# Small unmanned river survey boat

**Who and why**
- A rental firm lends radio-controlled boats to surveyors who map river and reservoir beds.
- Customers are new to the boat. It gets dropped, grounded and driven into weed.

**Goals**
- One person carries, launches and runs it.
- Each depth belongs to the position logged with it, with no sideways offsets to enter.
- Batteries are changed on the bank without tools.
- The depot swaps a propulsion unit without opening the dry inside.

**Targets**
- Fits a rack bay 1,200 x 650 mm, cables connected.
- At most 22 kg with battery and standard instruments.
- Each carrying handle takes 270 N upward.
- Carries 10 kg of further payload; draught then at most 150 mm.
- Two hours at a survey speed of 2.5 m/s.
- Flooded, it still floats with full payload.
- No fingertip reaches moving blades (ISO 13857).
- IP65 when closed.
- Radio control and data over 1.5 km.
- Red and green side lights, visible for one mile.

**Must fit**
- The firm's battery packs: 33 V, 40 Ah, 250 x 170 x 110 mm, 6 kg.
- Satellite receiver: 128 mm across, 0.95 kg, 5/8-11 UNC socket 19 mm deep, clear view of the sky.
- Echo sounder transducer: 70 mm across, 105 mm tall, 0.6 kg, face in unbroken water.
- On other jobs, instruments up to 160 mm across that reach down into the water.

**Environment**
- Fresh and brackish water with silt and weed; sun, rain and hosing down.

**Volume and maker**
- 100 boats a year.
- The maker is a small plastics and metal workshop. It cannot make fibre laminates, and assembles by hand in simple jigs.

# The design

## What the numbers ask

- **Energy:** 33 V x 40 Ah = 1,320 Wh. Two hours allow 660 W; I budget 620 W, which gives 2.1 h.
- **Weight afloat:** I estimate 17 kg for boat and battery and 2.5 kg for instruments and mount. With payload that is 29.5 kg.
- **Carrying:** 19.5 kg weighs 191 N. If one handle takes it all, with a jerk of 1.4, it sees 268 N, which the 270 N asked for covers only if that weight holds: 22 kg would give 302 N.
- **Flooding:** 29.5 kg needs more than 29.5 litres that water cannot fill.

## Shallow water decides the layout

| Choice | Taken | Alternative | Why it loses |
|---|---|---|---|
| Drive | two water jets in pockets under the stern | ducted thrusters under the keel | even a 60 mm duct makes the draught 130 + 60 = 190 mm |
| Steering | difference of thrust | one jet with a steered nozzle | adds a moving joint; the same pump would need 8,000 x √2 = 11,300 rpm, and its motor reaches 9,900 unloaded |
| Sounder | open well amidships | bracket on the transom | 1,050 + 160 = 1,210 mm, and it stands in the wash |
| Shells | hull and deck formed from sheet | injection moulding | metre-long tools for 100 boats a year |
| Reserve buoyancy | poured foam | airtight compartments | one hole or open lid floods them |

The battery stands forward at x = 305 mm to offset the pumps, which hang aft. The well lies between them at 644.

## One axis for position and depth

Receiver and transducer share a vertical axis, 390 mm apart from seat to face. A 5° roll still shifts one against the other by 390 x sin 5° = 34 mm, so an attitude sensor goes aboard.

The mount lifts out by four star knobs. Below it a trunk of 177 mm bore passes through the boat. A screwed fairing closes it round the transducer and comes off for larger instruments. A 100 N payload puts 100 / (π x 178.5 x 1.5) = 0.12 MPa on the trunk's wall.

## The jets

At 8,000 rpm each 59.4 mm impeller should pass 10 litres a second through a 40 mm nozzle, at 8 m/s. That gives about 10 x 8 = 80 N a jet at rest and 10 x (8 - 2.5) = 55 N at 2.5 m/s. The 620 W of survey work allow fewer revolutions, and so less thrust.

- **Torque:** the blades need about 0.69 N m. A 300 rpm/V motor gives 0.032 N m/A, so 0.70 N m at 22 A and 0.95 at the controller's 30 A limit. It drives directly, without a reducer.
- **Shaft:** at the keyseat, 8 - 1.2 = 6.8 mm remain, and 0.95 N m gives 16 x 950 / (π x 6.8³) = 15 MPa.
- **Bearings:** a 6000 ball bearing takes the thrust, a 626 floats on a wave washer, and an acetal bush guides the tail.
- **Structure:** each pump hangs by three M4 screws from a plate, and that by four M5 from the hull. Each M5 takes 80 / 4 = 20 N in shear and, as the shaft lies 45 mm lower, 80 x 45 / (2 x 166) = 11 N of pull.
- **Turning:** with shafts 270 mm apart, one jet gives 80 x 0.135 = 10.8 N m.
- **Seals:** two lip seals run at 5 m/s on a hardened sleeve that is renewed with them.
- **Fingers:** the grate's slots are 7.8 mm. A ring 4 mm thick, cast through the outlet vanes, leaves slots of 7.5 mm, 20 mm from the blades.

Each speed controller loses about 21 W. Its heat sink has a stem in the pocket's water; at an estimated 1.5 K/W it warms by 32 K, and no water is piped inboard.

## Thin shells that take screws

The shells are 2 mm ASA, which stands sunlight. Their lap is 18 mm high, with at least 1.5 mm of paste to take up forming scatter. Sheet thins where it draws deep, so 3 mm ABS doublers carry the screws in the well and pockets. Screws through the hull's skin end in blind inserts.

Foam between two bulkheads, in the bow and round the stern totals 18.5 litres. The other solid pieces displace an estimated 13.4, making 31.9 litres.

## Pieces and how they are made

| Pieces | Material | Process and what it asks |
|---|---|---|
| Hull, deck, bow lid and pan, handle liners, ride plates | ASA | formed, drilled, trimmed; walls must lean, 4° in the pockets |
| Bulkheads, ribs, frames, collars, shell doublers | ABS | laser-cut; flat |
| Trunk | ABS | sawn tube |
| Stern hatch, trays, deck doublers, handle backings, weir plates | aluminium 5052-H32 | laser-cut; battery tray bent |
| Instrument plate, grates, hangers | aluminium 6061-T6 | laser-cut |
| Nozzles, motor cans, rotor hubs, posts, pole ends | aluminium 6061-T6 | turned |
| Pole; heat sinks | aluminium 6061-T6 | sawn; milled |
| Intake housings | aluminium A356 | sand-cast round a core, milled |
| Vane rings; impellers | A356; stainless 316 | investment-cast, turned |
| Shafts; seal sleeves | stainless 316; 420 | turned, ground; sleeves hardened |
| Bearers, fairing | ASA | filament-printed |
| Handle bars | HDPE | sawn, milled |
| Transducer clamp; tail bushes | acetal | laser-cut; turned |
| Lenses | polycarbonate | moulded, 1° draft |
| Bearing retainers | stainless 316 | laser-cut |
| Gaskets, battery pad | sponge foam | laser-cut |
| Rub rail | EPDM rubber | hollow section, cut and bent |
| Circuit boards | FR4 | assembled |

Bought: motors, controllers, bearings, seals, latches, battery, radio, sounder, compass, sockets, foam and fasteners.

## Cables pass over the foam

The harness crosses the foam through grommets 194 mm over the keel; the bulkheads are closed below 174. Battery leads run to port, and the compass sits to starboard, 315 mm from the fuse. Each pump's cable arches over the transom to a keyed deck plug, so no motor cable pierces the hull's bottom.

## Building and servicing

1. Pocket doublers, heat sinks, ribs, trunk and bulkheads are bonded into the hull, and the foam is poured.
2. The fitted deck is lowered in a jig, and paste is injected.
3. Electronics go in through the stern hatch.
4. Pumps, grates and ride plates go on from below, then fairing and instruments.

A pump comes off with its deck plug, eight M3 and four M5 screws. The battery comes out after five quarter-turn latches, two straps and a plug.

## Check against the brief

| Target | Verdict |
|---|---|
| 1,200 x 650 mm | met: about 1,090 x 551 with cable loops |
| 22 kg | estimated 19.5 kg; to be weighed, and launched by one person |
| Handles, 270 N | to be tested; 68 N a screw on 4 mm of nominal sheet is 2.8 MPa, but the recess thins |
| 10 kg payload, 150 mm draught | estimated 130 mm at the nozzles, with the payload on the well's axis; to be tested |
| 2.5 m/s for two hours | to be tested; the hull's drag is not measured, and at 620 W a pack worn below 94% falls short: the firm must state its packs' capacity |
| Floats flooded | estimated 2.4 kg in hand, stern down; to be tested |
| Fingertips | grate met: slots of 7.8 mm, 37 mm from the blades, where up to 8 mm needs 20 mm; outlet to be tested: a guard ring 3 mm thick would leave 8.0 mm and nothing for casting scatter, so it is 4 mm thick, which leaves (19 - 4) / 2 = 7.5 mm; each ring is gauged, and an 8 mm pin may enter the slots' flared mouths, (19 - 1.8) / 2 = 8.6 mm wide, but must not pass |
| IP65 | button rated IP65; hatches and seam to be tested |
| 1.5 km radio | modem rated 2 km; to be tested over water |
| Side lights | range to be tested; the sectors have no sharp cut-off, so screens must be added |
| Same spot, no sideways offsets | met with the boat level: common axis; at 5° of roll the 34 mm, and the beam's shift of 87 mm per metre of depth, must be corrected from the attitude sensor |
| Battery without tools | met: latches, cam buckles and plug work by hand |
| Pump swap, inside closed | met: blind inserts and a deck plug |
| Battery, receiver, transducer | fit met: tray 112 x 252 mm, stud 17 mm long, clamp bore 70 mm; only the thin whip aerial stands higher than the receiver; unbroken water at the transducer's face to be tested |
| 160 mm instruments | bore met at 177 mm; the plate to hold them isn't in the model yet |
| Drops, grounding, weed | not shown; the firm must give a drop height, and shell, hangers and grates be tested |
| Brackish water, silt | each pump has an anode; its life and the seals' are to be tested |

These weak spots remain:

- There is little thrust astern. At rest the nozzles' tops lie only about 11 mm under water and draw air in hard reverse, so the boat stops by its drag. The firm must say what stopping distance it allows; reversing buckets aren't drawn.
- Without instruments the stern floats higher, and the impellers start partly dry; if they fail to prime, ballast must be added.
- The motor cans have no leak probe; each needs one.
- On flat ground the boat leans from its keel onto a grate's screw heads, which will wear; the depot must renew them before their sockets wear out, until skids beside the grates are designed.
- Formed sheet is heavier than laminate would be.

design.py (build123d, millimetres) builds the pieces and their assembly, and ends with product, the parts list, where each made piece names the folder of its shop programs. Its other words: bodies: what moves as one, the first standing still; joins: how the copies of a body hold; joints: a tree, each at 0 in the pose drawn; after: joints that move first; holds_by: the pair that keeps a setting, or hand, or load; stops: copies that meet at the end of a range; cables: drawn only; order: each copy with the way it comes from, and how far; show: about six seconds of the product at work; comes_out: pulls right out; in_place: wound, tied or threaded where it sits; carries: the load of its use; yearly: how many are made in a year; spec: the ratings, loads, sizes and flows of such a product; drives: what moves each axis; tools: tool points with their payload; balances: it walks, flies, swims or balances. Part 1 of 4:

FILE: design.py
"""Portable unmanned hydrographic survey boat, 1050 x 550, driven and steered by two plug-in water jets."""
import functools
import math

from build123d import *

# The bow is at x = 0, the keel at z = 0, and port is -y.


def tan(degrees):
    return math.tan(math.radians(degrees))


def polar(r, degrees):
    return r * math.cos(math.radians(degrees)), r * math.sin(math.radians(degrees))


# ---- Shells, these are formed ASA sheet
WALL = 2
BOND = 0.15                                 # glue line
PASTE = 1.5                                 # least gap where the deck is bonded on: it takes up the scatter of both shells
DECK_Z = 265
SHEER_Z, SHEER_RISE = 172, 1                # top of the rub rail at the bow; degrees that it rises aft
RAIL_W, RAIL_H, RAIL_R, RAIL_BED, RAIL_BUTT = 6, 22, 2, 0.45, 1
RAIL_WALL = 1.2                             # the rail is a hollow fender
LAP, LAP_DRAFT = 20, 1.2                    # the deck's skirt laps over the hull's edge
HULL_RIM, RUN_OUT = -2, 6                   # the hull's edge under the sheer; a shell's room runs on past its rim
# The five sides of the half plan are nose, cheek, shoulder, flank and transom.
HEADINGS = (90, 61, 11, -2.5, -90)
SHEER_POINTS = ((6, 0), (6, 38), (251, 255), (467, 266), (1044, 0))
SHEER_RADII = (16, 290, 650, 14)
DECK_RISE, DECK_LEANS, DECK_RADII = 100, (50, 43, 22, 11, 45), (40, 300, 400, 14)
HULL_DROP, HULL_FLARES, HULL_RADII = 170, (20, 22, 24, 15, 4), (16, 250, 560, 14)
DECK_EDGE_R, CHINE_R, KEEL_R, MOUTH_R, BLEND_R = 7, 8, 22, 6, 6
STEM_Z, STEM_RUN, STEM_POWER = 142, 215, 2  # the keel sweeps up to the stem
DEADRISE, BOW_DEADRISE = 13, 30             # degrees
BOW_VEE_X, BOW_VEE_FORE, BOW_VEE_AFT = 130, 190, 370
SHEER = Plane.XY.offset(SHEER_Z).rotated((0, -SHEER_RISE, 0))

# ---- Bow hatch
LID_CORNERS = ((163, 56, 25), (228, 148, 260), (332, 210, 45), (401, 168, 22))  # x, y, radius
LID_SEAL_T, LID_GAP = 5, 3.1                # soft sponge, 12 kPa: squeezed by 38% at the latches and 26% between
LID_LIP, LID_LIP_DRAFT, LID_EDGE_R = 2.3, 5, 3      # the lid's lip hides the gasket
LID_PAN_T, LID_PAN_H, LID_PAN_DRAFT, LID_PAN_R = 1.2, 18, 15, 2     # a pan bonded under the lid makes a box of it
LID_PAN_EDGE, LID_PAN_IN, LID_PAN_CORNER_R, LID_NOTCH_R = 1.5, 18, 9, 25    # its flange, its wall, and the room round each latch
LID_CONES, LID_CONE_D, LID_VENT = [(255, 0), (310, -70), (310, 70), (350, 0)], 14, (305, 0, 3)
LID_T = WALL + LID_PAN_T
FRAME_T = 5                                 # frames under both hatch ledges
COAMING_H, COAMING_RIM, COAMING_FLARE, COAMING_LEDGE = 11, 6, 6, 15
COAMING_Z = DECK_Z + COAMING_H
LID_Z = COAMING_Z + LID_GAP
KNOBS = ((189, 0, 180), (268, -140, -127), (268, 140, 127), (375, -101, 0), (375, 101, 0))  # wing latches: x, y, way to the coaming
KNOB_D, KNOB_H, WING_L, WING_H, WING_T = 24, 3, 28, 16, 4
KNOB_PLATE_T, RIVET_D, RIVET_PITCH = 1.52, 3, 36
RIVET_WASHER_D, RIVET_WASHER_T = 7, 0.5     # ISO 7089
RIVET_GRIP = KNOB_PLATE_T + LID_T + RIVET_WASHER_T
BARREL_D, BARREL_TIP_D = 20, 12             # the latches' coned barrels lead the lid into the opening, and leave it 1 of play
BARREL_L = LID_T + LID_GAP + WALL + FRAME_T
SPINDLE_D, SPINDLE_SQUARE, STOP_D, STOP_R, LATCH_TURN = 8, 5.5, 2.5, 7, 90
CAM_REACH, CAM_W, CAM_T, CAM_RAMP = 21, 16, 4, 2.8

# ---- Well
WELL_X, WELL_L, WELL_W, WELL_FLOOR_Z, WELL_DRAFT = 644, 260, 268, 190, 4
TRUNK_BORE, TRUNK_WALL, TRUNK_SEAT_Z, TRUNK_SEAT_R = 177, 1.5, 34, 98
TRUNK_D = TRUNK_BORE + 2 * TRUNK_WALL
PATCH_T = 3                                 # doublers on the well's floor and the pockets' roofs, where the sheet draws thinnest

# ---- Stern hatch and the pads beside it
HATCH_X, HATCH_L, HATCH_W, HATCH_R, HATCH_T = 882, 132, 326, 12, 2.28
HATCH_LEDGE, HATCH_SEAL_T, HATCH_GAP, HATCH_STOP_D = 17, 3, 2, 8    # spacers set the squeeze: 33% at the screws and 26% between
HATCH_SEAT_Z = DECK_Z - 3.9
HATCH_Z = HATCH_SEAT_Z + HATCH_GAP
HATCH_SCREWS = [(HATCH_X + i * (HATCH_L / 2 - 8), j * (HATCH_W / 2 - 8)) for i in (-1, 1) for j in (-1, 0, 1)]
PAD_X, PAD_Y, PAD_L, PAD_W, PAD_H, PAD_SLOPE = 913, 204, 86, 32, 2.5, 30
PAD_Z = DECK_Z + PAD_H

# ---- Handles
RECESS_X, RECESS_Y, RECESS_FLOOR_Z = 598, 207, 189      # foot of the back wall, at its middle
RECESS_L, RECESS_SPLAY, RECESS_DRAFT, RECESS_R = 250, 25, 3, 16
LINER_T, LINER_SUNK = 2, 1.5
LINER_LIFT, LINER_R = 0.2, RECESS_R + 1.5               # its floor and corners lie in a thicker bed of paste
BAR_Z, BAR_H, BAR_IN, BAR_PROUD, BAR_CHAMFER = 55, 32, 26, 2, 6   # measured from the foot of the back wall
BAR_FLARE, BAR_FLARE_L = 17, 34
BAR_BOLT_OUT, BAR_BOLT_PITCH = 24, 15
BACKING_W, BACKING_H, BACKING_T = 20, 30, 1.9

# ---- Side lights
LIGHT_X, LIGHT_Y, LIGHT_HEADING, LIGHT_FLOOR_Z = 230, 184, 34, 253
LIGHT_NOTCH_L, LIGHT_NOTCH_BACK, LENS_PROUD, LENS_TILT = 84, 11, 2.2, 35
LENS_OUTLINE = ((-64, -4), (-47, -13.5), (47, -13.5), (64, -4), (49, 17), (-49, 17))
LAMP_L, LAMP_W, LAMP_OUT, LAMP_GROOVE = 58, 10, 1, 2                        # the board stands upright in two grooves
LENS_ROOM_L, LENS_ROOM_Y, LENS_ROOM_R, LENS_DRAFT = 80, (-9.2, 11), 1, 1    # the hollow, at its mouth
LENS_ROOM_IN = 3                                                            # behind the deck's slope: an even wall before the LEDs
LENS_BOSS_D, LENS_POST = 8.4, (4, 5)                                        # round the screws, and round the grooves
LAMP_IN, LAMP_LEAD_X, LENS_SCREW_PITCH = 3, 22, 72

# ---- Deck fittings: (x, y, height of the seat, hole)
PUMP_SOCKETS = [(939, side * PAD_Y, PAD_Z, 21.4) for side in (-1, 1)]
AERIAL_SOCKET = (888, PAD_Y, PAD_Z, 16.4)
SPARE_SOCKETS = [(903, -PAD_Y, PAD_Z, 16.4), (792, 216, DECK_Z, 16.4)]
BUTTON = (792, -216, DECK_Z, 19.4)
VENT = (850, 213, DECK_Z, 12.4)
INSTRUMENT_SOCKET = (457, -131, DECK_Z, 16.4)
TRANSDUCER_SOCKET_Y, TRANSDUCER_SOCKET_Z, TRANSDUCER_SOCKET_HOLE = -35, 218, 16.5   # in the well's forward wall
FITTINGS = [*PUMP_SOCKETS, AERIAL_SOCKET, *SPARE_SOCKETS, BUTTON, VENT, INSTRUMENT_SOCKET]
WASHER_T, WASHER_SET = 1, 0.85              # the rubber washer under each fitting, free and squeezed
DOUBLER_T, DOUBLER_D = 2.28, 60             # plates under the sockets that a plug or the aerial levers on
BUTTON_DEPTH = 37
PLUG_H, ELBOW_Z, ELBOW_L, ELBOW_HEADING, WHIP_H = 64, 34, 34, -4, 347

# ---- Survey instruments
PLATE_D, PLATE_T, EAR_X, EAR_Y, EAR_W = 168, 3.04, 70, 82, 62
PLATE_Z = WELL_FLOOR_Z + PLATE_T
PLATE_WINDOW_D, PLATE_WINDOW_R = 26, 62
PLATE_NOTCH_Y, PLATE_NOTCH_W = 72, 17                   # the transducer's cable and its slit grommet go in from the edge
EARS = [(i * EAR_X, j * EAR_Y) for i in (-1, 1) for j in (-1, 1)]
POLE_D, POLE_WALL, POLE_PLUG_L, FOOT_D, FOOT_H, POLE_CAP_H = 22.225, 1.5, 22, 56, 6, 8
POLE_PLUG_D = POLE_D - 2 * POLE_WALL - 0.225
RECEIVER_Z, RECEIVER_D, RECEIVER_H, RECEIVER_NECK_H, RECEIVER_HEADING = 393, 128, 112, 11, 234
POLE_L = RECEIVER_Z - POLE_CAP_H - PLATE_Z - FOOT_H
STUD_D, STUD_PITCH, STUD_L = 15.875, 25.4 / 11, 17      # 5/8-11 UNC, the surveyor's thread
STUD_RELIEF_D, STUD_RELIEF_L = 12.9, 3.5                # lets the receiver run down onto the cap
TRANSDUCER_D, TRANSDUCER_H, TRANSDUCER_Z = 70, 105, 3   # its face is flush with the fairing
CLAMP_D, CLAMP_T, CLAMP_Z, CLAMP_SLIT = 104, 10, 90, 3
CLAMP_LUG_W, CLAMP_LUG_X, CLAMP_SCREW_X = 24, 66, 58
POST_D, POST_R, POST_L = 9.525, 44, WELL_FLOOR_Z - CLAMP_Z - CLAMP_T
POSTS = [polar(POST_R, a) for a in (60, 180, 300)]

# ---- Pump pockets
PUMP_X, PUMP_Y, PUMP_Z = 986, 135, 56       # on the shaft, at the aft face of the intake housing: the impeller lies under water at rest
HANGER_Y, HANGER_T = 42, 3.42
POCKET_X, POCKET_W, POCKET_Z, POCKET_DRAFT, POCKET_R = 700, 98, PUMP_Z + HANGER_Y + HANGER_T, 4, 5

# ---- Jet pump: z runs aft along the shaft and y is up
DUCT_D, DUCT_WALL, DUCT_STRAIGHT, DUCT_BEND_R, DUCT_RAMP = 57, 4, 26, 55, 35
SOLE_Y, SOLE_FLANGE_T, MOUTH_Z, LIP_BACK, LIP_CUT_L = -42, 6, -103, 10, 90
SOLE_FLANGE = ((16, -60), (41, -34), (41, 34), (16, 60))
GRATE_SCREWS = [(i * 36, MOUTH_Z + j * 27) for i in (-1, 1) for j in (-1, 1)]
MOUTH_L, MOUTH_W, GRATE_T, GRATE_SLOTS, GRATE_BAR = 96, 56, 3.04, 5, 4.2
GRATE_Y = SOLE_Y - GRATE_T
FLANGE_D, FLANGE_FLATS, FLANGE_T, FLANGE_PCD, REGISTER_D, REGISTER_DEPTH = 82, 71, 8, 73, 65, 2
FLANGE_SCREWS = [polar(FLANGE_PCD / 2, 45 + 90 * k) for k in range(4)]
PUMP_BORE, PUMP_BORE_L, TIP_GAP = 60, 23, 0.3
HANGER_PAD_Z, HANGER_PAD_PITCH, HANGER_POST_Z, HANGER_POST_D = -22, 26, -134, 13
HANGER_POSTS = [(-HANGER_PAD_PITCH / 2, HANGER_PAD_Z), (HANGER_PAD_PITCH / 2, HANGER_PAD_Z), (0, HANGER_POST_Z)]
HANGER_PITCH, HANGER_ROWS, POCKET_DOUBLER = 76, (-34, -200), (36, 94, 6)
HANGER_SCREWS = [(i * HANGER_PITCH / 2, z) for z in HANGER_ROWS for i in (-1, 1)]
ANODE_X, ANODE_Y, ANODE_Z, ANODE_D, ANODE_T = 42, -10, -58, 30, 5
SHOULDER_Z, SPIGOT_D, SPIGOT_L = -153, 50.4, 15
NOSE_Z = SHOULDER_Z - SPIGOT_L
SHAFT_D, SEAT_D, JOURNAL_D, SHAFT_WAY_D, SHAFT_Z = 10, 8, 6, 14, (-229, 16)
SHAFT_OVER, SEAT_PLAY = 0.003, 0.02         # the bearings' seats are j5; impeller and hub slide on
KEY_W, KEY_L, KEYSEAT_DEPTH, KEYWAY_DEPTH, KEY_Z = 2, 10, 1.2, 1, (-190, -20)   # DIN 6885 A
KEYSEAT_W = KEY_W - 0.02                    # P9
SHAFT_NUT_H, THREAD_SPARE = 4, 2.5          # ISO 4035 M8; the thread runs on under the hub
BEARING_D, BEARING_RING_D, BEARING_W = 26, 15.1, 8              # ball bearing 6000, which takes the thrust both ways
END_BEARING_D, END_BEARING_RING_D, END_BEARING_W = 19, 10.2, 6  # ball bearing 626, which floats on a wave washer
BEARING_SEAT_D, END_SEAT_D = BEARING_D, END_BEARING_D + 0.02    # JS7, G7
WAVE_D, WAVE_BORE, WAVE_T, WAVE_H = 18.6, 15.3, 0.25, 1         # 1.9 high when free: it presses with 25 N
RETAINER_D, RETAINER_BORE, RETAINER_T = 44, 22, 1.21
RETAINER_SCREWS = [polar(17.5, a) for a in (30, 150, 270)]
SEAL_BORE, SEAL_D, SEAL_W = 12, 22, 7       # DIN 3760
GREASE_W = 1.5                              # a ring keeps the seals apart, and the room between their lips is packed with grease
WIPER_T, SLEEVE_L, SLEEVE_BORE = 1, 18.5, SHAFT_D + 0.04
SEAL_FLOOR_Z = NOSE_Z + BEARING_W + 1 + 2 * SEAL_W + GREASE_W + WIPER_T
WET_SEAL_Z, SLEEVE_END_Z = SEAL_FLOOR_Z - WIPER_T - SEAL_W, NOSE_Z + BEARING_W + SLEEVE_L
HUB_D, IMPELLER_Z, IMPELLER_NOSE_L = 22, (-32, -3.5), 6
BLADES, BLADE_PITCH, BLADE_WRAP, BLADE_T, BLADE_EDGE_T, BLADE_Z = 3, 38, 100, 2.4, 1.2, -17
VANES, VANE_T, VANE_RING_D, VANE_RING_Z, TAIL_Z = 5, 3, 67, (-REGISTER_DEPTH, 28), 44
VANE_CREST_Z, VANE_SPIGOT_D, VANE_SPIGOT_L = 9, REGISTER_D - 0.06, 3
BUSH_D, BUSH_L, BUSH_Z, NUT_ROOM_D = 11, 12, 3, 17
FLUSH_D, FLUSH_ROOM_D, FLUSH_ROOM_L = 4, 9, 3       # the water that has passed the bush leaves by the tail of the hub
GUARD_T, GUARD_NOSE_Z, GUARD_CREST_L, GUARD_TAIL_Z = 4, 6, 6, 22    # a ring through the vanes leaves slots of 7.5, 20 from the blades: ISO 13857
NOZZLE_D, NOZZLE_WALL, NOZZLE_FLANGE_T, NOZZLE_Z = 40, 2, 4, (VANE_RING_Z[1] - REGISTER_DEPTH, 62)
CAN_D, CAN_COLLAR_D, CAN_FLOOR_Z, CAN_END_Z = 54, 56.5, -222, -233
CAN_SCREW_Z, CAN_SCREW_ANGLES, CAN_RING_Z = SHOULDER_Z - 4.5, (90, 210, 330), SHOULDER_Z - 11
STATOR_D, STATOR_BORE, STATOR_L, STATOR_Z, WINDING_L = 50, 35, 30, -206, 4
ROTOR_D, ROTOR_BORE = 33.8, 26
PENETRATOR_AT, PENETRATOR_IN, PENETRATOR_OUT = (0, -18.4), 10, 14
PUMP_CABLE_D, CLIP_T, CLIP_W, CLIP_REACH, CLIP_R = 8, 1.8, 12, 12.5, 6.3

# ---- Ride plates under the pump pockets, and the fairing under the well
COVER_T, COVER_HOLE = 1.6, 3.4
RIDE_OUTLINE = ((672, 109, 8), (760, 58, 20), (1020, 58, 5), (1020, 199, 3), (672, 212, 25))    # x, y, radius
RIDE_SCREWS = ((680, 140), (715, 203), (790, 66), (1000, 66))
POD_X, POD_Z, POD_W, POD_RAMP, POD_LEAN, POD_R = 800, PUMP_Z + GRATE_Y, 88, 15, 17, 2.5        # the plate's floor lies on the grate's rim
RIDE_WINDOW = (MOUTH_L + 4, MOUTH_W + 3, 18)
SCOOPS, SCOOP_L, SCOOP_W, SCOOP_PITCH = 3, 30, 8, 20    # slots in the ramp feed the pocket with cooling water
WEIR_T, WEIR_Y, WEIR_GAP = 0.91, 30, 0.6                # it spills over a weir that is higher than the motor
FAIRING_R, FAIRING_CORNER_R, FAIRING_HOLE = 107, 20, TRANSDUCER_D + 3
KEEL_NOTCH_X, KEEL_NOTCH_W, KEEL_NOTCH_R = 101, 24, 5    # the keel runs into a notch at each end, flush with the fairing
FAIRING_STATIONS = ((42, 42, 75, TRANSDUCER_Z), (98, 10, 30, 0), (130, 10, 30, 0))     # x from the well's axis, y of the flat's edge and of the V, z of the flat
FAIRING_SCREWS = [polar(114, 30 + 60 * k) for k in range(6)]

# ---- Inside the hull
BULKHEAD_T, BULKHEAD_X = 1, (531, 754)      # their forward faces; they are the skins of the foam between them
BULKHEAD_TOP, FOAM_TOP, BOW_FOAM_TOP = 174, 170, 150
BOW_FOAM_X, STERN_FOAM_X, STERN_FOAM_Y = 192, 984, 182      # where the shutters stand while the foam rises
HARNESS_Y, HARNESS_Z, HARNESS_EAR_W = 165, 194, 50  # the harness passes over the foam, under the side decks, with its plugs on
PLATE_GROMMET, HARNESS_GROMMET, GROMMET_LIP = (20, 15, 25), (35, 30, 40), 2     # hole, bore, flange
PROBE_SIZE, PROBE_Z = (16, 24, 5), 20
LAMP_PLUG_SIZE, LAMP_PLUG_AT = (22, 10, 8), (436, 182)
COLLAR_D, COLLAR_T = 196, 5
BATTERY_X, BATTERY_SIZE = 305, (110, 250, 170)
BATTERY_TRAY_Z, BATTERY_TRAY_T, BATTERY_TRAY_H, BATTERY_PLAY, BATTERY_PAD_T = 62, 1.21, 22, 1, 6
BATTERY_Z = BATTERY_TRAY_Z + BATTERY_TRAY_T + BATTERY_PAD_T
BATTERY_TOP = BATTERY_Z + BATTERY_SIZE[2]
BATTERY_PLUG_AT = (25, -100)
BEND_R, TRAY_CORNER, PAN_WINDOW = 2, 10, (72, 160, 10)
LIP_Z, LIP_L, LIP_FLARE, LIP_W = 25, 20, 30, 70     # flared lips catch a pack that is lowered 10 off its place
BEARER_Y, BEARER_W, BEARER_L, BEARER_PITCH = 100, 12, 120, 70
NUT_SLOT_W, NUT_SLOT_H, NUT_SLOT_Z = 7.3, 5.6, -6   # for an M4 nut
RIB_T, RIB_H, RIB_REACH, LIMBER_W = 3, 32, (175, 205), 30
RIB_X = (BATTERY_X - BEARER_L / 2 - RIB_T, BATTERY_X + BEARER_L / 2)    # their forward faces
STEM_RIB_X, STEM_RIB_H = (30, 70, 110, 145, 180, 215, RIB_X[0]), 40      # its foot is an arc from each station to the next
BEARER_SCREWS = [(i * BEARER_PITCH / 2, j * BEARER_Y) for j in (-1, 1) for i in (-1, 1)]
STRAP_Y, STRAP_W, STRAP_T = 55, 25, 1.2
# Boxes on the fore bulkhead: (y, z, width, height, depth, screw pitch)
SOUNDER, FUSE, COMPASS = (0, 115, 130, 80, 36, 144), (-150, 105, 44, 30, 22, 58), (165, 110, 34, 30, 14, 48)
BOX_SCREWS = [(y + i * pitch / 2, z) for y, z, *_, pitch in (SOUNDER, FUSE, COMPASS) for i in (-1, 1)]
BOX_EAR_T = 2
SINK_L, SINK_W, SINK_T, SINK_R, SINK_Y = 82, 50, 5, 4, 116      # each speed controller's heat sink lies on a pocket's roof
SINK_STEM_D, SINK_STEM_L, SINK_STEM_Y = 20, 47, 108             # and its stem reaches down into the pocket's water
TRAY_L, TRAY_W, TRAY_T, TRAY_WINDOW = 92, 204, 1.9, (56, 96, 8)
TRAY_Z = POCKET_Z + WALL + SINK_T
TRAY_TOP = TRAY_Z + TRAY_T
TRAY_SCREWS = [(i * 32, j * 96) for i in (-1, 1) for j in (-1, 1)]
ESC_Y, ESC_SIZE, ESC_PITCH = 122, (60, 36, 22), 72
ESC_SCREWS = [(i * ESC_PITCH / 2, j * ESC_Y) for j in (-1, 1) for i in (-1, 1)]
MOTOR_PLUG_X, MOTOR_PLUG_D, MOTOR_PLUG_H, MOTOR_PLUG_IN = -19, 13, 14, 7
RADIO_SIZE, RADIO_PITCH = (48, 36, 14), 58
BOARD_T, BOARD_EDGE = 1.6, 4.5
POWER_BOARD, CONTROL_BOARD = (-32, 86, 104, 40), (55, 86, 60, 50)  # y, length, width, height of the spacers
INSERT_FLANGE_T = 1.2
POWER_PIN_PITCH, BATTERY_PIN_PITCH = 7.2, 10.9  # XT60, XT90
POWER_PLUGS = {"battery": (-23.5, -26.5), "port": (14, -26.5), "starboard": (26, -26.5),
               "button": (-26, 45), "port socket": (-15, 45), "control": (0, 45), "starboard socket": (22, 45)}
CONTROL_PLUGS = {"supply": (0, -22), "port": (-24, -22), "port lamp": (-13, -22), "sounder": (-36, -10), "receiver": (-36, 9), "radio": (36, 8),
                 "compass": (-9, 22), "starboard": (-24, 22), "starboard lamp": (6, 22), "bow probe": (26, 8), "stern probe": (36, -8)}


def crossing(p, a, q, b):
    """Where the line through p with heading a meets the line through q with heading b."""
    (ux, uy), (vx, vy) = polar(1, a), polar(1, b)
    t = ((q[0] - p[0]) * vy - (q[1] - p[1]) * vx) / (ux * vy - uy * vx)
    return p[0] + t * ux, p[1] + t * uy


def rounded(corners):
    """The face inside corners (x, y, radius)."""
    with BuildSketch(mode=Mode.PRIVATE) as outline:
        Polygon(*[c[:2] for c in corners], align=None)
        for x, y, r in corners:
            if r:
                fillet(outline.vertices().sort_by_distance((x, y, 0))[0], r)
    face = outline.face()
    return face if face.normal_at().Z > 0 else -face


def both_sides(half):
    return [(x, -y, r) for x, y, r in half] + [c for c in half[::-1] if c[1]]


def plan(insets, radii):
    """The boat's outline with each of its five sides moved in."""
    points = [(x + polar(d, h - 90)[0], y + polar(d, h - 90)[1]) for (x, y), h, d in zip(SHEER_POINTS, HEADINGS, insets)]
    return rounded(both_sides([(*crossing(points[k], HEADINGS[k], points[k + 1], HEADINGS[k + 1]), radii[k]) for k in range(4)]))


def sheer_plan(inset):
    return plan([inset] * 5, [r - inset for r in SHEER_RADII])


def leaning_plan(run, whole, leans, radii, margin, inset):
    """The outline where the sides have leant in from the sheer over run; radii are its corners' after the whole run."""
    return plan([margin + run * tan(a) + inset * math.hypot(1, tan(a)) for a in leans],
                [r0 + (r1 - r0) * run / whole - margin - inset for r0, r1 in zip(SHEER_RADII, radii)])


def lid_outline(grow=0):
    with BuildSketch(mode=Mode.PRIVATE) as outline:
        add(rounded(both_sides(LID_CORNERS)))
        if grow:
            offset(amount=grow)
    return outline.face()


def basin(length, width, depth, draft, corner_r, floor_r, grow, splay=0):
    """A drafted hollow with its floor on z = 0; length and width are the floor's, and splay opens its ends toward +y."""
    with BuildPart(mode=Mode.PRIVATE) as hollow:
        for z in (-grow, depth):
            out = z * tan(draft) + grow * math.hypot(1, tan(draft))
            y, back = width / 2 + out, length / 2 + out * tan(45 - splay / 2)
            front = back + 2 * y * tan(splay)
            with BuildSketch(Plane.XY.offset(z)):
                Polygon((-back, -y), (back, -y), (front, y), (-front, y), align=None)
        loft(ruled=True)
        fillet(hollow.edges().group_by(Axis.Z)[1], corner_r + grow)
        fillet(hollow.faces().sort_by(Axis.Z)[0].edges(), floor_r + grow)
    return hollow.part


def lap_band(start, end, inset):
    """The nearly upright band in which deck and hull lap: widest at the shell's rim, at start."""
    with BuildPart(mode=Mode.PRIVATE) as band:
        for z in (start, end):
            with BuildSketch(SHEER.offset(z)):
                add(sheer_plan(inset + abs(z - start) * tan(LAP_DRAFT)))
        loft(ruled=True)
    return band.part


def flank_plane(lean, start=0, margin=0):
    """The starboard flank's plane, with its normal outboard."""
    nx, ny = polar(1, HEADINGS[3] + 90)
    x, y = SHEER_POINTS[3]
    return Plane(SHEER.location * Plane((x - margin * nx, y - margin * ny, start), z_dir=(nx, ny, tan(lean))).location)


def plane_y(plane, x, z):
    o, n = plane.origin, plane.z_dir
    return o.Y - (n.X * (x - o.X) + n.Z * (z - o.Z)) / n.Y


KNUCKLE = WALL + PASTE + (HULL_RIM + LAP) * tan(LAP_DRAFT)   # how far inside the sheer outline the hull's flare starts
DECK_FLANK = flank_plane(DECK_LEANS[3])
HULL_FLANK = flank_plane(-HULL_FLARES[3], -LAP, KNUCKLE)
RECESS_HEADING = -math.degrees(math.atan2(DECK_FLANK.z_dir.X, DECK_FLANK.z_dir.Y))
RECESS_DEPTH = plane_y(DECK_FLANK, RECESS_X, RECESS_FLOOR_Z) - RECESS_Y


def recess_place(side):
    """At the foot of a handle recess's back wall, with y outboard."""
    return Pos(RECESS_X, side * RECESS_Y, RECESS_FLOOR_Z) * Rot(0, 0, 90 + side * (RECESS_HEADING - 90))


def handle_recess(grow, lift=0, r=RECESS_R):
    return Pos(0, 50, lift) * basin(RECESS_L, 100, 95, RECESS_DRAFT, r, r - 3, grow, RECESS_SPLAY)


def bar_end(end):
    """On a recess's end wall, between the handle's two bolts; z points into the hull and y up."""
    nx, ny = polar(1, -RECESS_SPLAY)
    x = RECESS_L / 2 + BAR_BOLT_OUT * tan(RECESS_SPLAY) + BAR_Z * tan(RECESS_DRAFT) / nx
    return Plane((end * x, BAR_BOLT_OUT, BAR_Z), x_dir=(-ny, end * nx, 0), z_dir=(end * nx, ny, -tan(RECESS_DRAFT))).location


BAR_BOLTS = [bar_end(end) * Pos(0, k * BAR_BOLT_PITCH / 2) for end in (-1, 1) for k in (-1, 1)]


def light_place(side):
    return Pos(LIGHT_X, side * LIGHT_Y, LIGHT_FLOOR_Z) * Rot(0, 0, side * LIGHT_HEADING)


def light_notch(side, grow):
    return light_place(side) * Pos(0, side * (25 - LIGHT_NOTCH_BACK), 0) * basin(LIGHT_NOTCH_L, 50, 14, 10, 5, 3, grow)


@functools.cache
def deck_skin(inset):
    """The bare deck moulding, before its recesses."""
    with BuildPart(mode=Mode.PRIVATE) as skin:
        for z in (-LAP - RUN_OUT - 1, DECK_RISE):
            with BuildSketch(SHEER.offset(z)):
                add(leaning_plan(z, DECK_RISE, DECK_LEANS, DECK_RADII, 0, inset))
        loft(ruled=True)
        split(bisect_by=Plane.XY.offset(DECK_Z - inset), keep=Keep.BOTTOM)
        fillet(skin.faces().sort_by(Axis.Z)[-1].edges(), DECK_EDGE_R - inset)
    return skin.part


@functools.cache
def deck_body(inset):
    """All that lies under the deck's outer face (inset 0) or inner face (inset WALL)."""
    top = DECK_Z - inset
    with BuildPart(mode=Mode.PRIVATE) as body:
        add(deck_skin(inset))
        rim = LAP + RUN_OUT * bool(inset)
        add(lap_band(-rim, 130, inset - rim * tan(LAP_DRAFT)), mode=Mode.INTERSECT)
        fillet([e for e in body.edges() if all(abs(SHEER.to_local_coords(e @ t).Z) < WALL for t in (0, 1))], DECK_EDGE_R - inset)
        # Coaming of the bow hatch
        slope = COAMING_FLARE / COAMING_H
        for z in (top, COAMING_Z - inset):
            with BuildSketch(Plane.XY.offset(z)):
                add(lid_outline(COAMING_RIM + (COAMING_Z - z) * slope - inset * math.hypot(1, slope)))
        coaming = loft(ruled=True)
        foot = coaming.faces().sort_by(Axis.Z)[0].outer_wire()
        fillet([e for e in body.edges().filter_by(Plane.XY) if foot.distance_to(e @ 0.5) < 0.01], BLEND_R - 1 + inset)
        fillet(body.faces().sort_by(Axis.Z)[-1].edges(), BLEND_R - inset)
        # Instrument well
        shrink = 2 * (DECK_Z - WELL_FLOOR_Z) * tan(WELL_DRAFT)
        add(Pos(WELL_X, 0, WELL_FLOOR_Z) * basin(WELL_L - shrink, WELL_W - shrink, 90, WELL_DRAFT, 10, BLEND_R, inset), mode=Mode.SUBTRACT)
        fillet(body.edges(Select.NEW), BLEND_R - inset)
        # Rebate of the stern hatch
        add(Pos(HATCH_X, 0, HATCH_SEAT_Z) * basin(HATCH_L + 1, HATCH_W + 1, 8, 45, HATCH_R + 1, 3, inset), mode=Mode.SUBTRACT)
        fillet(body.edges(Select.NEW), BLEND_R - inset)
        # Pads for the pump sockets
        with BuildSketch(Plane.XY.offset(top)):
            with Locations((PAD_X, -PAD_Y), (PAD_X, PAD_Y)):
                grow = PAD_H / tan(PAD_SLOPE) - inset * tan(PAD_SLOPE / 2)
                RectangleRounded(PAD_L + 2 * grow, PAD_W + 2 * grow, 14 + grow)
        extrude(amount=PAD_H, taper=90 - PAD_SLOPE)
        for side in (-1, 1):
            for hollow in (recess_place(side) * handle_recess(inset), light_notch(side, inset)):
                add(hollow, mode=Mode.SUBTRACT)
                fillet(body.edges(Select.NEW), BLEND_R - inset)
    return body.part


def bottom_z(x, y):
    """Height of the V bottom, which deepens toward the forefoot."""
    keel = STEM_Z * max(1 - x / STEM_RUN, 0) ** STEM_POWER
    reach = (x - BOW_VEE_X) / (BOW_VEE_AFT if x > BOW_VEE_X else BOW_VEE_FORE)
    rise = DEADRISE + (BOW_DEADRISE - DEADRISE) * (1 + math.cos(math.pi * min(abs(reach), 1))) / 2
    return keel + abs(y) * tan(rise) - KEEL_R * (math.hypot(1, tan(rise)) - 1)


def bottom_point(x, y, inset):
    """(y, z) of the bottom, moved in square to its face."""
    along, across = bottom_z(x + 0.5, y) - bottom_z(x - 0.5, y), bottom_z(x, y + 1) - bottom_z(x, y)
    return y, bottom_z(x, y) + inset * math.sqrt(1 + along ** 2 + across ** 2)


def on_bottom(x, y):
    """On the straight run of the V bottom, with z square to it and pointing into the hull."""
    return Pos(x, y, bottom_z(x, y)) * Rot(math.copysign(DEADRISE, y), 0, 0)


@functools.cache
def hull_body(inset):
    """All that lies inside the hull's outer face (inset 0) or inner face (inset WALL)."""
    with BuildPart(mode=Mode.PRIVATE) as sides:
        for z in (HULL_RIM + RUN_OUT * bool(inset), -LAP + inset * tan(HULL_FLARES[3] / 2)):
            with BuildSketch(SHEER.offset(z)):
                add(sheer_plan(KNUCKLE + inset - (z + LAP) * tan(LAP_DRAFT)))
        with BuildSketch(SHEER.offset(-LAP - HULL_DROP)):
            add(leaning_plan(HULL_DROP, HULL_DROP, HULL_FLARES, HULL_RADII, KNUCKLE, inset))
        loft(ruled=True)
    with BuildPart(mode=Mode.PRIVATE) as body:
        for x in range(-10, 1081, 30):
            with BuildSketch(Plane.YZ.offset(x)):
                y, z = bottom_point(x, 290, inset)
                add(rounded([(-y, z + 200, 0), (-y, z, 0), (*bottom_point(x, 0, inset), KEEL_R - inset), (y, z, 0), (y, z + 200, 0)]))
        loft()
        add(sides.part, mode=Mode.INTERSECT)
        fillet(body.edges(Select.NEW), CHINE_R - inset)
        # Seat of the well trunk, and pump pockets
        with BuildSketch(Plane.XZ):
            edge, roof = WELL_X + TRUNK_SEAT_R + inset, TRUNK_SEAT_Z + inset
            add(rounded([(WELL_X, roof - 50, 0), (edge + 50 * tan(POCKET_DRAFT), roof - 50, 0), (edge, roof, POCKET_R + inset), (WELL_X, roof, 0)]))
        revolve(axis=Axis((WELL_X, 0, 0), (0, 0, 1)), mode=Mode.SUBTRACT)
        fillet(body.edges(Select.NEW), MOUTH_R - inset)
        for side in (-1, 1):
            add(Pos(POCKET_X + 200, side * PUMP_Y, POCKET_Z) * Rot(180, 0, 0) * basin(400, POCKET_W, 110, POCKET_DRAFT, 47, POCKET_R, inset), mode=Mode.SUBTRACT)
            fillet(body.edges(Select.NEW), MOUTH_R - inset)
    return body.part


UP = dict(align=(Align.CENTER, Align.CENTER, Align.MIN))
DOWN = dict(align=(Align.CENTER, Align.CENTER, Align.MAX))


def turned(*profile):
    """The solid of revolution about z of a profile of (radius, z)."""
    with BuildPart(mode=Mode.PRIVATE) as body:
        with BuildSketch(Plane.XZ) as half:
            Polygon(*profile, align=None)
        revolve(half.sketch, Axis.Z)
    return body.part


def rod(d, z0, z1, bore=0):
    return turned((bore / 2, z0), (d / 2, z0), (d / 2, z1), (bore / 2, z1))


def drilled(d, depth):
    """A drilled hole from z = 0 down, with the drill's point."""
    return turned((0, 0), (0, -depth - d / 2 / tan(59)), (d / 2, -depth), (d / 2, 0))


PITCH = {3: 0.5, 4: 0.7, 5: 0.8, 6: 1, 8: 1.25, 10: 1.5}
TAP_DRILL = {3: 2.5, 4: 3.3, 5: 4.2, 6: 5, 8: 6.8, 10: 8.5}


def tapped(d, depth):
    """A blind tapped hole from z = 0 down, drilled three pitches deeper."""
    return drilled(TAP_DRILL[d], depth + 3 * PITCH[d]) + rod(d, -depth, 0)


def hexagon(flats, z0, z1):
    with BuildPart(mode=Mode.PRIVATE) as prism:
        with BuildSketch(Plane.XY.offset(z0)) as outline:
            RegularPolygon(flats / 2, 6, major_radius=False)
        extrude(outline.sketch, amount=z1 - z0)
    return prism.part


def pump_place(side):
    return Plane.YZ.offset(PUMP_X).location * Pos(side * PUMP_Y, PUMP_Z)


def level(y):
    """In a pump: the level plane at height y, with z up and its own y forward."""
    return Pos(0, y, 0) * Rot(-90, 0, 0)


def radial(angle, r, z):
    """On a cylinder about z, with z pointing outward."""
    return Rot(0, 0, angle) * Pos(r, 0, z) * Rot(0, 90, 0)


def board_holes(board):
    _, length, width, _ = board
    return [(i * (length / 2 - BOARD_EDGE), j * (width / 2 - BOARD_EDGE)) for i in (-1, 1) for j in (-1, 1)]


SIDES = (-1, 1)
ANODE_SEAT = Pos(0, ANODE_Y) * radial(0, ANODE_X, ANODE_Z)
PUMP_SCREWS = [(PUMP_X + z, side * PUMP_Y + x) for side in SIDES for x, z in HANGER_SCREWS]
COVER_SCREWS = [*[on_bottom(x, side * y) for side in SIDES for x, y in RIDE_SCREWS], *[on_bottom(WELL_X + x, y) for x, y in FAIRING_SCREWS]]
COVER_INSERTS = [place * Pos(0, 0, WALL) * Rot(180, 0, -90) for place in COVER_SCREWS]
BULKHEADS = [Plane.YZ.offset(x).location for x in BULKHEAD_X]
BOX_INSERTS = [BULKHEADS[0] * Pos(y, z, BULKHEAD_T) * Rot(180, 0, 0) for y, z in BOX_SCREWS]
WELL_WALL = Pos(WELL_X - WELL_L / 2 + (DECK_Z - TRANSDUCER_SOCKET_Z) * tan(WELL_DRAFT), TRANSDUCER_SOCKET_Y, TRANSDUCER_SOCKET_Z) * Rot(0, 90 - WELL_DRAFT, 0)
LENS_SCREWS = [light_place(side) * Pos(k * LENS_SCREW_PITCH / 2, -side * LAMP_IN) for side in SIDES for k in (-1, 1)]
LAMP_LEADS = [light_place(side) * Pos(LAMP_LEAD_X, -side * LAMP_IN) for side in SIDES]
SPACERS = [(x, board[0] + y, board[3]) for board in (POWER_BOARD, CONTROL_BOARD) for x, y in board_holes(board)]
RADIO_SCREWS = [(i * RADIO_PITCH / 2, CONTROL_BOARD[0]) for i in (-1, 1)]
CLINCH_NUTS = [p[:2] for p in SPACERS] + RADIO_SCREWS
# Upright holes in the deck: (x, y, height of the face, diameter)
DECK_HOLES = [*[(x, y, HATCH_SEAT_Z, 4.5) for x, y in HATCH_SCREWS],
              *[(WELL_X + x, y, WELL_FLOOR_Z, 5.5) for x, y in EARS],
              *[(*p.position, 3.4) for p in LENS_SCREWS],
              *[(*p.position, 8) for p in LAMP_LEADS],
              *FITTINGS, (WELL_X, 0, WELL_FLOOR_Z, TRUNK_D + 2 * PASTE)]
HULL_HOLES = [*[(x, y, POCKET_Z + WALL, 5.5) for x, y in PUMP_SCREWS], *[(HATCH_X, side * SINK_STEM_Y, POCKET_Z + WALL, SINK_STEM_D + 0.5) for side in SIDES],
              (WELL_X, 0, TRUNK_SEAT_Z + WALL, TRUNK_D + 0.6)]


# ======== Hull and deck

def bow_opening():
    return lid_outline(-COAMING_LEDGE)


def stern_opening():
    with BuildSketch(mode=Mode.PRIVATE) as opening:
        with Locations((HATCH_X, 0)):
            RectangleRounded(HATCH_L - 2 * HATCH_LEDGE, HATCH_W - 2 * HATCH_LEDGE, 6)
    return opening.face()


def make_hull():
    with BuildPart() as hull:
        add(hull_body(0))
        add(hull_body(WALL), mode=Mode.SUBTRACT)
        add([*[Pos(x, y, z) * rod(d, -WALL - 1, 1) for x, y, z, d in HULL_HOLES], *[place * rod(COVER_HOLE, -1, WALL + 1) for place in COVER_INSERTS]], mode=Mode.SUBTRACT)
    return hull.part


def make_deck():
    with BuildPart() as deck:
        add(deck_body(0))
        add(deck_body(WALL), mode=Mode.SUBTRACT)
        for opening, z in ((bow_opening(), COAMING_Z), (stern_opening(), HATCH_SEAT_Z)):
            with BuildSketch(Plane.XY.offset(z + 1)):
                add(opening)
        extrude(amount=-WALL - 2, mode=Mode.SUBTRACT)
        add([*[Pos(x, y, z) * rod(d, -WALL - 1, 1) for x, y, z, d in DECK_HOLES], WELL_WALL * rod(TRANSDUCER_SOCKET_HOLE, -WALL - 1, 1),
             *[recess_place(side) * bolt * rod(6.6, -1, WALL + 1) for side in SIDES for bolt in BAR_BOLTS]], mode=Mode.SUBTRACT)
    return deck.part


def make_seam_paste():  # fills the lap between hull and deck
    with BuildPart() as paste:
        for mode, at_sheer, lean in ((Mode.ADD, WALL, 1), (Mode.SUBTRACT, KNUCKLE - LAP * tan(LAP_DRAFT), -1)):
            for z in (2 - LAP, HULL_RIM - 2):
                with BuildSketch(Plane.XY.offset(z)):
                    add(sheer_plan(at_sheer + lean * z * tan(LAP_DRAFT)))
            loft(ruled=True, mode=mode)
    return paste.part


def make_rub_rail():
    """One run of hollow rubber section over the seam, butted at the middle of the transom."""
    with BuildPart() as rail:
        with BuildSketch():
            add(sheer_plan(-RAIL_W - RAIL_BED))
            add(sheer_plan(-RAIL_BED), mode=Mode.SUBTRACT)
        extrude(amount=-RAIL_H)
        fillet(rail.edges().filter_by(Axis.Z, reverse=True), RAIL_R)
        with BuildSketch(Plane.XY.offset(-RAIL_WALL)):
            add(sheer_plan(RAIL_WALL - RAIL_W - RAIL_BED))
            add(sheer_plan(-RAIL_WALL - RAIL_BED), mode=Mode.SUBTRACT)
        extrude(amount=2 * RAIL_WALL - RAIL_H, mode=Mode.SUBTRACT)
        with Locations((SHEER_POINTS[4][0], 0)):
            Box(4 * RAIL_W, RAIL_BUTT, 4 * RAIL_H, mode=Mode.SUBTRACT)
    return rail.part


TRUNK_L = WELL_FLOOR_Z - PASTE - TRUNK_SEAT_Z       # it stands in the hull's hole, and the deck slides over its upper end
WELL_DOUBLER_Z = WELL_FLOOR_Z - WALL - PATCH_T
COLLAR_Z = (TRUNK_SEAT_Z + WALL, WELL_DOUBLER_Z - PASTE - COLLAR_T)


def make_well_trunk():
    with BuildPart() as trunk:
        Cylinder(TRUNK_D / 2, TRUNK_L, **UP)
        Hole(TRUNK_BORE / 2)
    return trunk.part


def make_trunk_collar():  # widens the bond at each end of the trunk
    with BuildPart() as collar:
        Cylinder(COLLAR_D / 2, COLLAR_T, **UP)
        Hole(TRUNK_D / 2 + BOND)
    return collar.part


def make_trunk_paste():  # beds the deck on the upper collar, and is topped up from the well
    r, top = TRUNK_D / 2, PATCH_T + WALL
    with BuildPart() as paste:
        add(turned((r, 0), (COLLAR_D / 2, 0), (COLLAR_D / 2, PASTE), (r + PASTE, PASTE), (r + PASTE, top), (r, top)))
    return paste.part


def make_well_doubler():  # leads the instruments' weight from the plate's ears to the trunk
    with BuildPart() as doubler:
        with BuildSketch() as outline:
            Circle(COLLAR_D / 2 + 4)
            for x, y in EARS[:2]:
                SlotCenterPoint((0, 0), (x, y), EAR_W)
            fillet([v for v in outline.vertices() if abs(math.hypot(v.X, v.Y) - COLLAR_D / 2 - 4) < 0.1 and abs(v.Y) > 1], 6)
            Circle(TRUNK_D / 2 + PASTE, mode=Mode.SUBTRACT)
            with Locations(*EARS):
                Circle(2.75, mode=Mode.SUBTRACT)
        extrude(amount=PATCH_T)
    return doubler.part


def make_pocket_doubler():  # spans a pocket's roof from wall to wall over two of the pump's screws
    with BuildPart() as doubler:
        with BuildSketch():
            RectangleRounded(*POCKET_DOUBLER)
            with GridLocations(0, HANGER_PITCH, 1, 2):
                Circle(2.75, mode=Mode.SUBTRACT)
        extrude(amount=PATCH_T)
    return doubler.part


def bulkhead(x, fore):
    """A flat panel across the boat; its own x is the boat's y, and its own y is up."""
    gap, aft = WALL + BOND, x + BULKHEAD_T
    sheer = SHEER_Z + x * tan(SHEER_RISE)
    hull_side, band = HULL_FLANK.offset(-gap), flank_plane(0, 0, KNUCKLE + gap)
    keel = bottom_point(x, 0, gap)
    chine = crossing(keel, DEADRISE, (plane_y(hull_side, aft, 100), 100), 90 - HULL_FLARES[3])
    beam = plane_y(band, aft, sheer)
    half = [(*keel, KEEL_R)]
    if not fore:
        for way in (-1, 1):
            corner = (PUMP_Y + way * (POCKET_W / 2 + gap), POCKET_Z + gap)
            half += [(*crossing(keel, DEADRISE, corner, 90 + way * POCKET_DRAFT), MOUTH_R), (*corner, POCKET_R)][::-way]
    half += [(*chine, CHINE_R), (beam, sheer - LAP + 1, 0), (beam, BULKHEAD_TOP, 0)]
    for way in (1, -1):
        half += [(HARNESS_Y + way * HARNESS_EAR_W / 2, z, r) for z, r in ((BULKHEAD_TOP, 12), (HARNESS_Z + HARNESS_EAR_W / 2, 22))][::way]
    with BuildPart() as panel:
        with BuildSketch():
            add(rounded(half + [(-y, z, r) for y, z, r in half[:0:-1]]))
            with Locations((-HARNESS_Y, HARNESS_Z), (HARNESS_Y, HARNESS_Z)):
                Circle(HARNESS_GROMMET[0] / 2, mode=Mode.SUBTRACT)
            if fore:
                with Locations(*BOX_SCREWS):
                    Circle(2.25, mode=Mode.SUBTRACT)
        extrude(amount=BULKHEAD_T)
    return panel.part


def make_fore_bulkhead():
    return bulkhead(BULKHEAD_X[0], True)


def make_aft_bulkhead():
    return bulkhead(BULKHEAD_X[1], False)


def hull_room(x0, x1, top=FOAM_TOP):
    """The inside of the hull between two stations, as high as the foam is trimmed."""
    with BuildPart(mode=Mode.PRIVATE) as room:
        add(hull_body(WALL))
        with Locations((x0, 0, 0)):
            Box(x1 - x0, 600, top, align=(Align.MIN, Align.CENTER, Align.MIN), mode=Mode.INTERSECT)
    return room.part


def insert_rooms(d, places):
    """What the foam leaves open where it rises round blind inserts."""
    flange, depth = BLIND_INSERTS[d]
    return copies(blind_insert(d) + rod(d, -depth, 0) + rod(flange, 0, 1), places)


def make_buoyancy_block():
    """Foam poured between the bulkheads. With that in bow and stern, it floats the swamped boat and its full payload."""
    with BuildPart() as block:
        add(hull_room(BULKHEAD_X[0] + BULKHEAD_T, BULKHEAD_X[1]))
        with Locations((WELL_X, 0, 0)):
            Cylinder(TRUNK_D / 2, FOAM_TOP, **UP, mode=Mode.SUBTRACT)
            add(rod(COLLAR_D, 0, COLLAR_Z[0] + COLLAR_T), mode=Mode.SUBTRACT)
        add([*insert_rooms(3, COVER_INSERTS), *insert_rooms(4, BOX_INSERTS)], mode=Mode.SUBTRACT)
    return block.part


def keel_point(x):
    """(x, z) a glue line over the inside of the rounded keel."""
    (_, apex), (y, z) = (bottom_point(x, y, WALL + BOND) for y in (0, 290))
    return x, apex + (KEEL_R - WALL) * (math.hypot(1, (z - apex) / y) - 1)


def make_stem_rib():
    """Backs the stem and the forefoot against knocks, and butts on the fore rib. Its own y is up."""
    head, belly, heel = (Vector(keel_point(STEM_RIB_X[k])) for k in (0, 2, -1))
    with BuildPart() as web:
        with BuildSketch():
            with BuildLine():
                for a, b in zip(STEM_RIB_X, STEM_RIB_X[1:]):
                    ThreePointArc(keel_point(a), keel_point((a + b) / 2), keel_point(b))
                back = ThreePointArc(*[p + Vector(polar(STEM_RIB_H, angle)) for p, angle in ((heel, 90), (belly, 55), (head, 40))])
                Line(heel, back @ 0)
                Line(back @ 1, head)
            make_face()
        extrude(amount=RIB_T)
    return web.part


STEM_RIB = Plane.XZ.offset(-RIB_T / 2).location

def make_bow_foam():
    """Fills the bow ahead of the battery: it backs the skin, and a hole there lets no water in."""
    with BuildPart() as foam:
        add(hull_room(0, BOW_FOAM_X, BOW_FOAM_TOP))
        add(STEM_RIB * make_stem_rib(), mode=Mode.SUBTRACT)
        add(Pos(0, 0, -1) * STEM_RIB * make_stem_rib(), mode=Mode.SUBTRACT)
    return foam.part


def make_stern_foam():
    """Lines the quarters and the transom, where it backs the pump pockets; a sump stays open under the electronics."""
    with BuildPart() as foam:
        add(hull_room(BULKHEAD_X[1] + BULKHEAD_T, SHEER_POINTS[4][0]))
        Box(2 * STERN_FOAM_X, 2 * STERN_FOAM_Y, FOAM_TOP, **UP, mode=Mode.SUBTRACT)
        add(insert_rooms(3, COVER_INSERTS), mode=Mode.SUBTRACT)
    return foam.part


# ======== Ride plates and fairing

def ride_place(side):
    return on_bottom(POD_X, side * PUMP_Y)


def on_ride_plate(x, y, z=None):
    """A point of the boat, on its bottom unless z is given, in the plan of the starboard ride plate."""
    return tuple(Plane(ride_place(1)).to_local_coords(Vector(x, y, bottom_z(x, y) if z is None else z)))[:2]


@functools.cache
def ride_body(grow):
    """All that lies over the starboard ride plate's inner face (grow 0) or outer face (grow COVER_T); the hull's bottom is z = 0."""
    with BuildPart(mode=Mode.PRIVATE) as pod:
        for z in (-grow, 38):
            side, ramp = (z * tan(a) + grow * math.hypot(1, tan(a)) for a in (POD_LEAN, 90 - POD_RAMP))
            with BuildSketch(Plane.XY.offset(POD_Z + z)):
                with Locations((POD_X - ramp, PUMP_Y)):
                    Rectangle(SHEER_POINTS[4][0] - POD_X + ramp + side, POD_W + 2 * side, align=(Align.MIN, Align.CENTER))
        loft(ruled=True)
        fillet(pod.edges() - pod.faces().sort_by(Axis.Z)[-1].edges(), POD_R + grow)
    with BuildPart(mode=Mode.PRIVATE) as body:
        with Locations((60, 0, -grow)):
            Box(440, 200, 40, **UP)
        add(ride_place(1).inverse() * pod.part)
        fillet(body.edges(Select.NEW), POD_R + COVER_T - grow)
    return body.part


def ride_outline():
    with BuildSketch(mode=Mode.PRIVATE) as outline:
        add(rounded([(*on_ride_plate(x, y), r) for x, y, r in RIDE_OUTLINE]))
        with Locations(on_ride_plate(PUMP_X + MOUTH_Z, PUMP_Y, POD_Z)):
            RectangleRounded(*RIDE_WINDOW, mode=Mode.SUBTRACT)
        for k in range(SCOOPS):
            y = PUMP_Y + (k - SCOOPS // 2) * SCOOP_PITCH
            ramp_start = POD_X - (bottom_z(POD_X, y) - POD_Z) / tan(POD_RAMP)
            with Locations(on_ride_plate(ramp_start + SCOOP_W + SCOOP_L / 2, y)):
                SlotOverall(SCOOP_L, SCOOP_W, mode=Mode.SUBTRACT)
    return outline.face()


RIDE_GRATE_HOLES = [ride_place(1).inverse() * Pos(PUMP_X + z, PUMP_Y + x, POD_Z) for x, z in GRATE_SCREWS]


@functools.cache
def make_starboard_ride_plate():
    """Closes the pocket, and leads the bottom's flow down a ramp to the grate: the pump can draw only from under the boat."""
    with BuildPart() as plate:
        add(ride_body(COVER_T))
        add(ride_body(0), mode=Mode.SUBTRACT)
        extrude(ride_outline(), amount=50, both=True, mode=Mode.INTERSECT)
        with Locations(*[on_ride_plate(x, y) for x, y in RIDE_SCREWS]):
            Hole(COVER_HOLE / 2)
        add([place * rod(COVER_HOLE, -COVER_T - 1, 1) for place in RIDE_GRATE_HOLES], mode=Mode.SUBTRACT)
    return plate.part


def make_port_ride_plate():
    with BuildPart() as plate:
        add(make_starboard_ride_plate())
        mirror(about=Plane.XZ, mode=Mode.REPLACE)
    return plate.part


def make_weir_plate():
    """Under the nozzle's screws: it keeps motor and heat sink under water when the transom runs dry. Its x is outboard."""
    floor, vee = GRATE_Y + WEIR_GAP, (0, bottom_z(PUMP_X, PUMP_Y) - PUMP_Z + WEIR_GAP)
    walls = [((way * (POCKET_W / 2 - WEIR_GAP), POCKET_Z - PUMP_Z), 90 + way * POCKET_DRAFT) for way in SIDES]
    pod = [((way * (POD_W / 2 - WEIR_GAP), floor), 90 - way * POD_LEAN) for way in SIDES]
    inboard = [crossing((0, WEIR_Y), 0, *walls[0]), crossing(vee, DEADRISE, *walls[0]), crossing(vee, DEADRISE, *pod[0]), pod[0][0]]
    outboard = [pod[1][0], crossing(*pod[1], *walls[1]), crossing((0, WEIR_Y), 0, *walls[1])]
    with BuildPart() as weir:
        with BuildSketch():
            add(rounded([(x, y, POD_R) for x, y in inboard + outboard]))
            Circle(FLANGE_D / 2)
            Circle(PUMP_BORE / 2 + NOZZLE_WALL + 0.2, mode=Mode.SUBTRACT)
            with Locations(*FLANGE_SCREWS):
                Circle(2.25, mode=Mode.SUBTRACT)
        extrude(amount=WEIR_T)
    return weir.part


FAIRING_DROP = COVER_T * math.hypot(1, tan(DEADRISE))


def fairing_body():
    """All that lies over the fairing: the bottom's V, eased into a flat round the transducer's face."""
    with BuildPart(mode=Mode.PRIVATE) as body:
        for x, flat, knee, z in sorted((way * x, *section) for way in SIDES for x, *section in FAIRING_STATIONS):
            edge = FAIRING_R + 40
            half = [(flat, z + FAIRING_DROP, 12), *[(y, bottom_z(WELL_X, y), 0) for y in (knee, edge)], (edge, 60, 0)]
            with BuildSketch(Plane.YZ.offset(x)):
                add(rounded(half + [(-y, z, r) for y, z, r in half[::-1]]))
        loft(ruled=True)
    return body.part


def fairing_outline():
    with BuildSketch(mode=Mode.PRIVATE) as outline:
        RegularPolygon(FAIRING_R, 6, major_radius=False, rotation=30)
        fillet(outline.vertices(), FAIRING_CORNER_R)
        with GridLocations(2 * KEEL_NOTCH_X + KEEL_NOTCH_W, 0, 2, 1):
            RectangleRounded(KEEL_NOTCH_W, KEEL_NOTCH_W, KEEL_NOTCH_R, mode=Mode.SUBTRACT)
        Circle(FAIRING_HOLE / 2, mode=Mode.SUBTRACT)
    return outline.face()


FAIRING_HOLES = [Pos(-WELL_X, 0) * place for place in COVER_SCREWS[-len(FAIRING_SCREWS):]]


def make_well_fairing():
    """Closes the well round the transducer, so that unbroken water passes its face; it is unscrewed for a larger instrument."""
    with BuildPart() as fairing:
        add(Pos(0, 0, -FAIRING_DROP) * fairing_body())
        add(fairing_body(), mode=Mode.SUBTRACT)
        extrude(fairing_outline(), amount=50, both=True, mode=Mode.INTERSECT)
        add([place * rod(COVER_HOLE, -COVER_T - 1, 1) for place in FAIRING_HOLES], mode=Mode.SUBTRACT)
    return fairing.part


# ======== Hatches

RIVETS = [(x + polar(k * RIVET_PITCH / 2, way)[0], y + polar(k * RIVET_PITCH / 2, way)[1]) for x, y, way in KNOBS for k in (-1, 1)]     # solid, so that they seal their holes
LID_HOLES = [*[(x, y, BARREL_D + 0.5) for x, y, _ in KNOBS], *[(x, y, RIVET_D + 0.1) for x, y in RIVETS]]


def lid_body(inset):
    """All that lies under the lid's outer face (inset 0) or inner face (inset WALL); the gasket bears at z = 0."""
    with BuildPart(mode=Mode.PRIVATE) as body:
        for z in (-LID_LIP - RUN_OUT * bool(inset), LID_T - inset):
            with BuildSketch(Plane.XY.offset(z)):
                add(lid_outline(WALL - inset - (z + LID_LIP) * tan(LID_LIP_DRAFT)))
        loft(ruled=True)
        fillet(body.faces().sort_by(Axis.Z)[-1].edges(), LID_EDGE_R - inset)
    return body.part


def make_bow_lid():
    with BuildPart() as lid:
        add(lid_body(0))
        add(lid_body(WALL), mode=Mode.SUBTRACT)
        add([Pos(x, y) * rod(d, 0, LID_T) for x, y, d in LID_HOLES], mode=Mode.SUBTRACT)
    return lid.part


def lid_pan_body(grow):
    """All that lies over the lid pan's upper face (grow 0) or lower face (grow LID_PAN_T)."""
    flange, out = Plane.XY.offset(LID_PAN_T - grow), grow * tan(45 - LID_PAN_DRAFT / 2)
    with BuildPart(mode=Mode.PRIVATE) as body:
        with BuildSketch(flange):
            add(lid_outline(-LID_PAN_IN - LID_PAN_CORNER_R))
            with Locations(*[k[:2] for k in KNOBS]):
                Circle(LID_NOTCH_R + LID_PAN_CORNER_R, mode=Mode.SUBTRACT)
            offset(amount=LID_PAN_CORNER_R + out)
        extrude(amount=-LID_PAN_H, taper=LID_PAN_DRAFT)
        with Locations(flange), Locations(*LID_CONES):
            Cone(LID_CONE_D / 2 - out + LID_PAN_H * tan(2 * LID_PAN_DRAFT), LID_CONE_D / 2 - out, LID_PAN_H, **DOWN, mode=Mode.SUBTRACT)
        fillet(body.faces().sort_by(Axis.Z)[0].edges(), LID_PAN_R + grow)
        mouth = body.faces().sort_by(Axis.Z)[-1]
        with Locations(flange), Locations((mouth.center().X, 0)):
            Box(320, 480, 20 + grow, **UP)
        fillet([e for e in body.edges() if mouth.distance_to(e @ 0.5) < 0.01], LID_PAN_R - grow)
    return body.part


def make_lid_pan():  # its flange and its four cones are bonded to the lid
    with BuildPart() as pan:
        add(lid_pan_body(LID_PAN_T))
        add(lid_pan_body(0), mode=Mode.SUBTRACT)
        extrude(lid_outline(-LID_PAN_EDGE), amount=2 * LID_PAN_H, both=True, mode=Mode.INTERSECT)
        add([Pos(x, y) * rod(d, -LID_PAN_H, LID_T) for x, y, d in (*LID_HOLES, LID_VENT)], mode=Mode.SUBTRACT)
    return pan.part


def make_bow_gasket():
    with BuildPart() as gasket:
        with BuildSketch():
            add(lid_outline(-1))
            add(bow_opening(), mode=Mode.SUBTRACT)
            with Locations(*RIVETS):
                Circle(RIVET_WASHER_D / 2 + 0.1, mode=Mode.SUBTRACT)
        extrude(amount=LID_SEAL_T)
    return gasket.part


def make_bow_frame():  # stiffens the ledge, and the latches' cams bear under it
    with BuildPart() as frame:
        with BuildSketch():
            add(lid_outline())
            add(bow_opening(), mode=Mode.SUBTRACT)
        extrude(amount=FRAME_T)
    return frame.part


def make_knob_plate():
    """The latch's body: a flange on the lid, a barrel through it, and a quarter-circle slot that stops the knob."""
    with BuildPart() as plate:
        with BuildSketch():
            tip, flank = RIVET_PITCH / 2 + 9, KNOB_D / 2 + 5
            add(rounded([(tip, 0, 4.5), (0, flank, 14), (-tip, 0, 4.5), (0, -flank, 14)]))
            with GridLocations(RIVET_PITCH, 0, 2, 1):
                Circle(RIVET_D / 2 + 0.05, mode=Mode.SUBTRACT)
        extrude(amount=KNOB_PLATE_T)
        add(turned((0, -BARREL_L), (BARREL_TIP_D / 2, -BARREL_L), (BARREL_D / 2, FRAME_T + 1 - BARREL_L), (BARREL_D / 2, 0), (0, 0)))
        Hole(SPINDLE_D / 2 + 0.05)
        with BuildSketch(Plane.XY.offset(KNOB_PLATE_T)):
            with BuildLine(mode=Mode.PRIVATE):
                quarter = CenterArc((0, 0), STOP_R, 0, LATCH_TURN)
            SlotArc(quarter, STOP_D + 0.1)
        extrude(amount=-STOP_D, mode=Mode.SUBTRACT)
    return plate.part
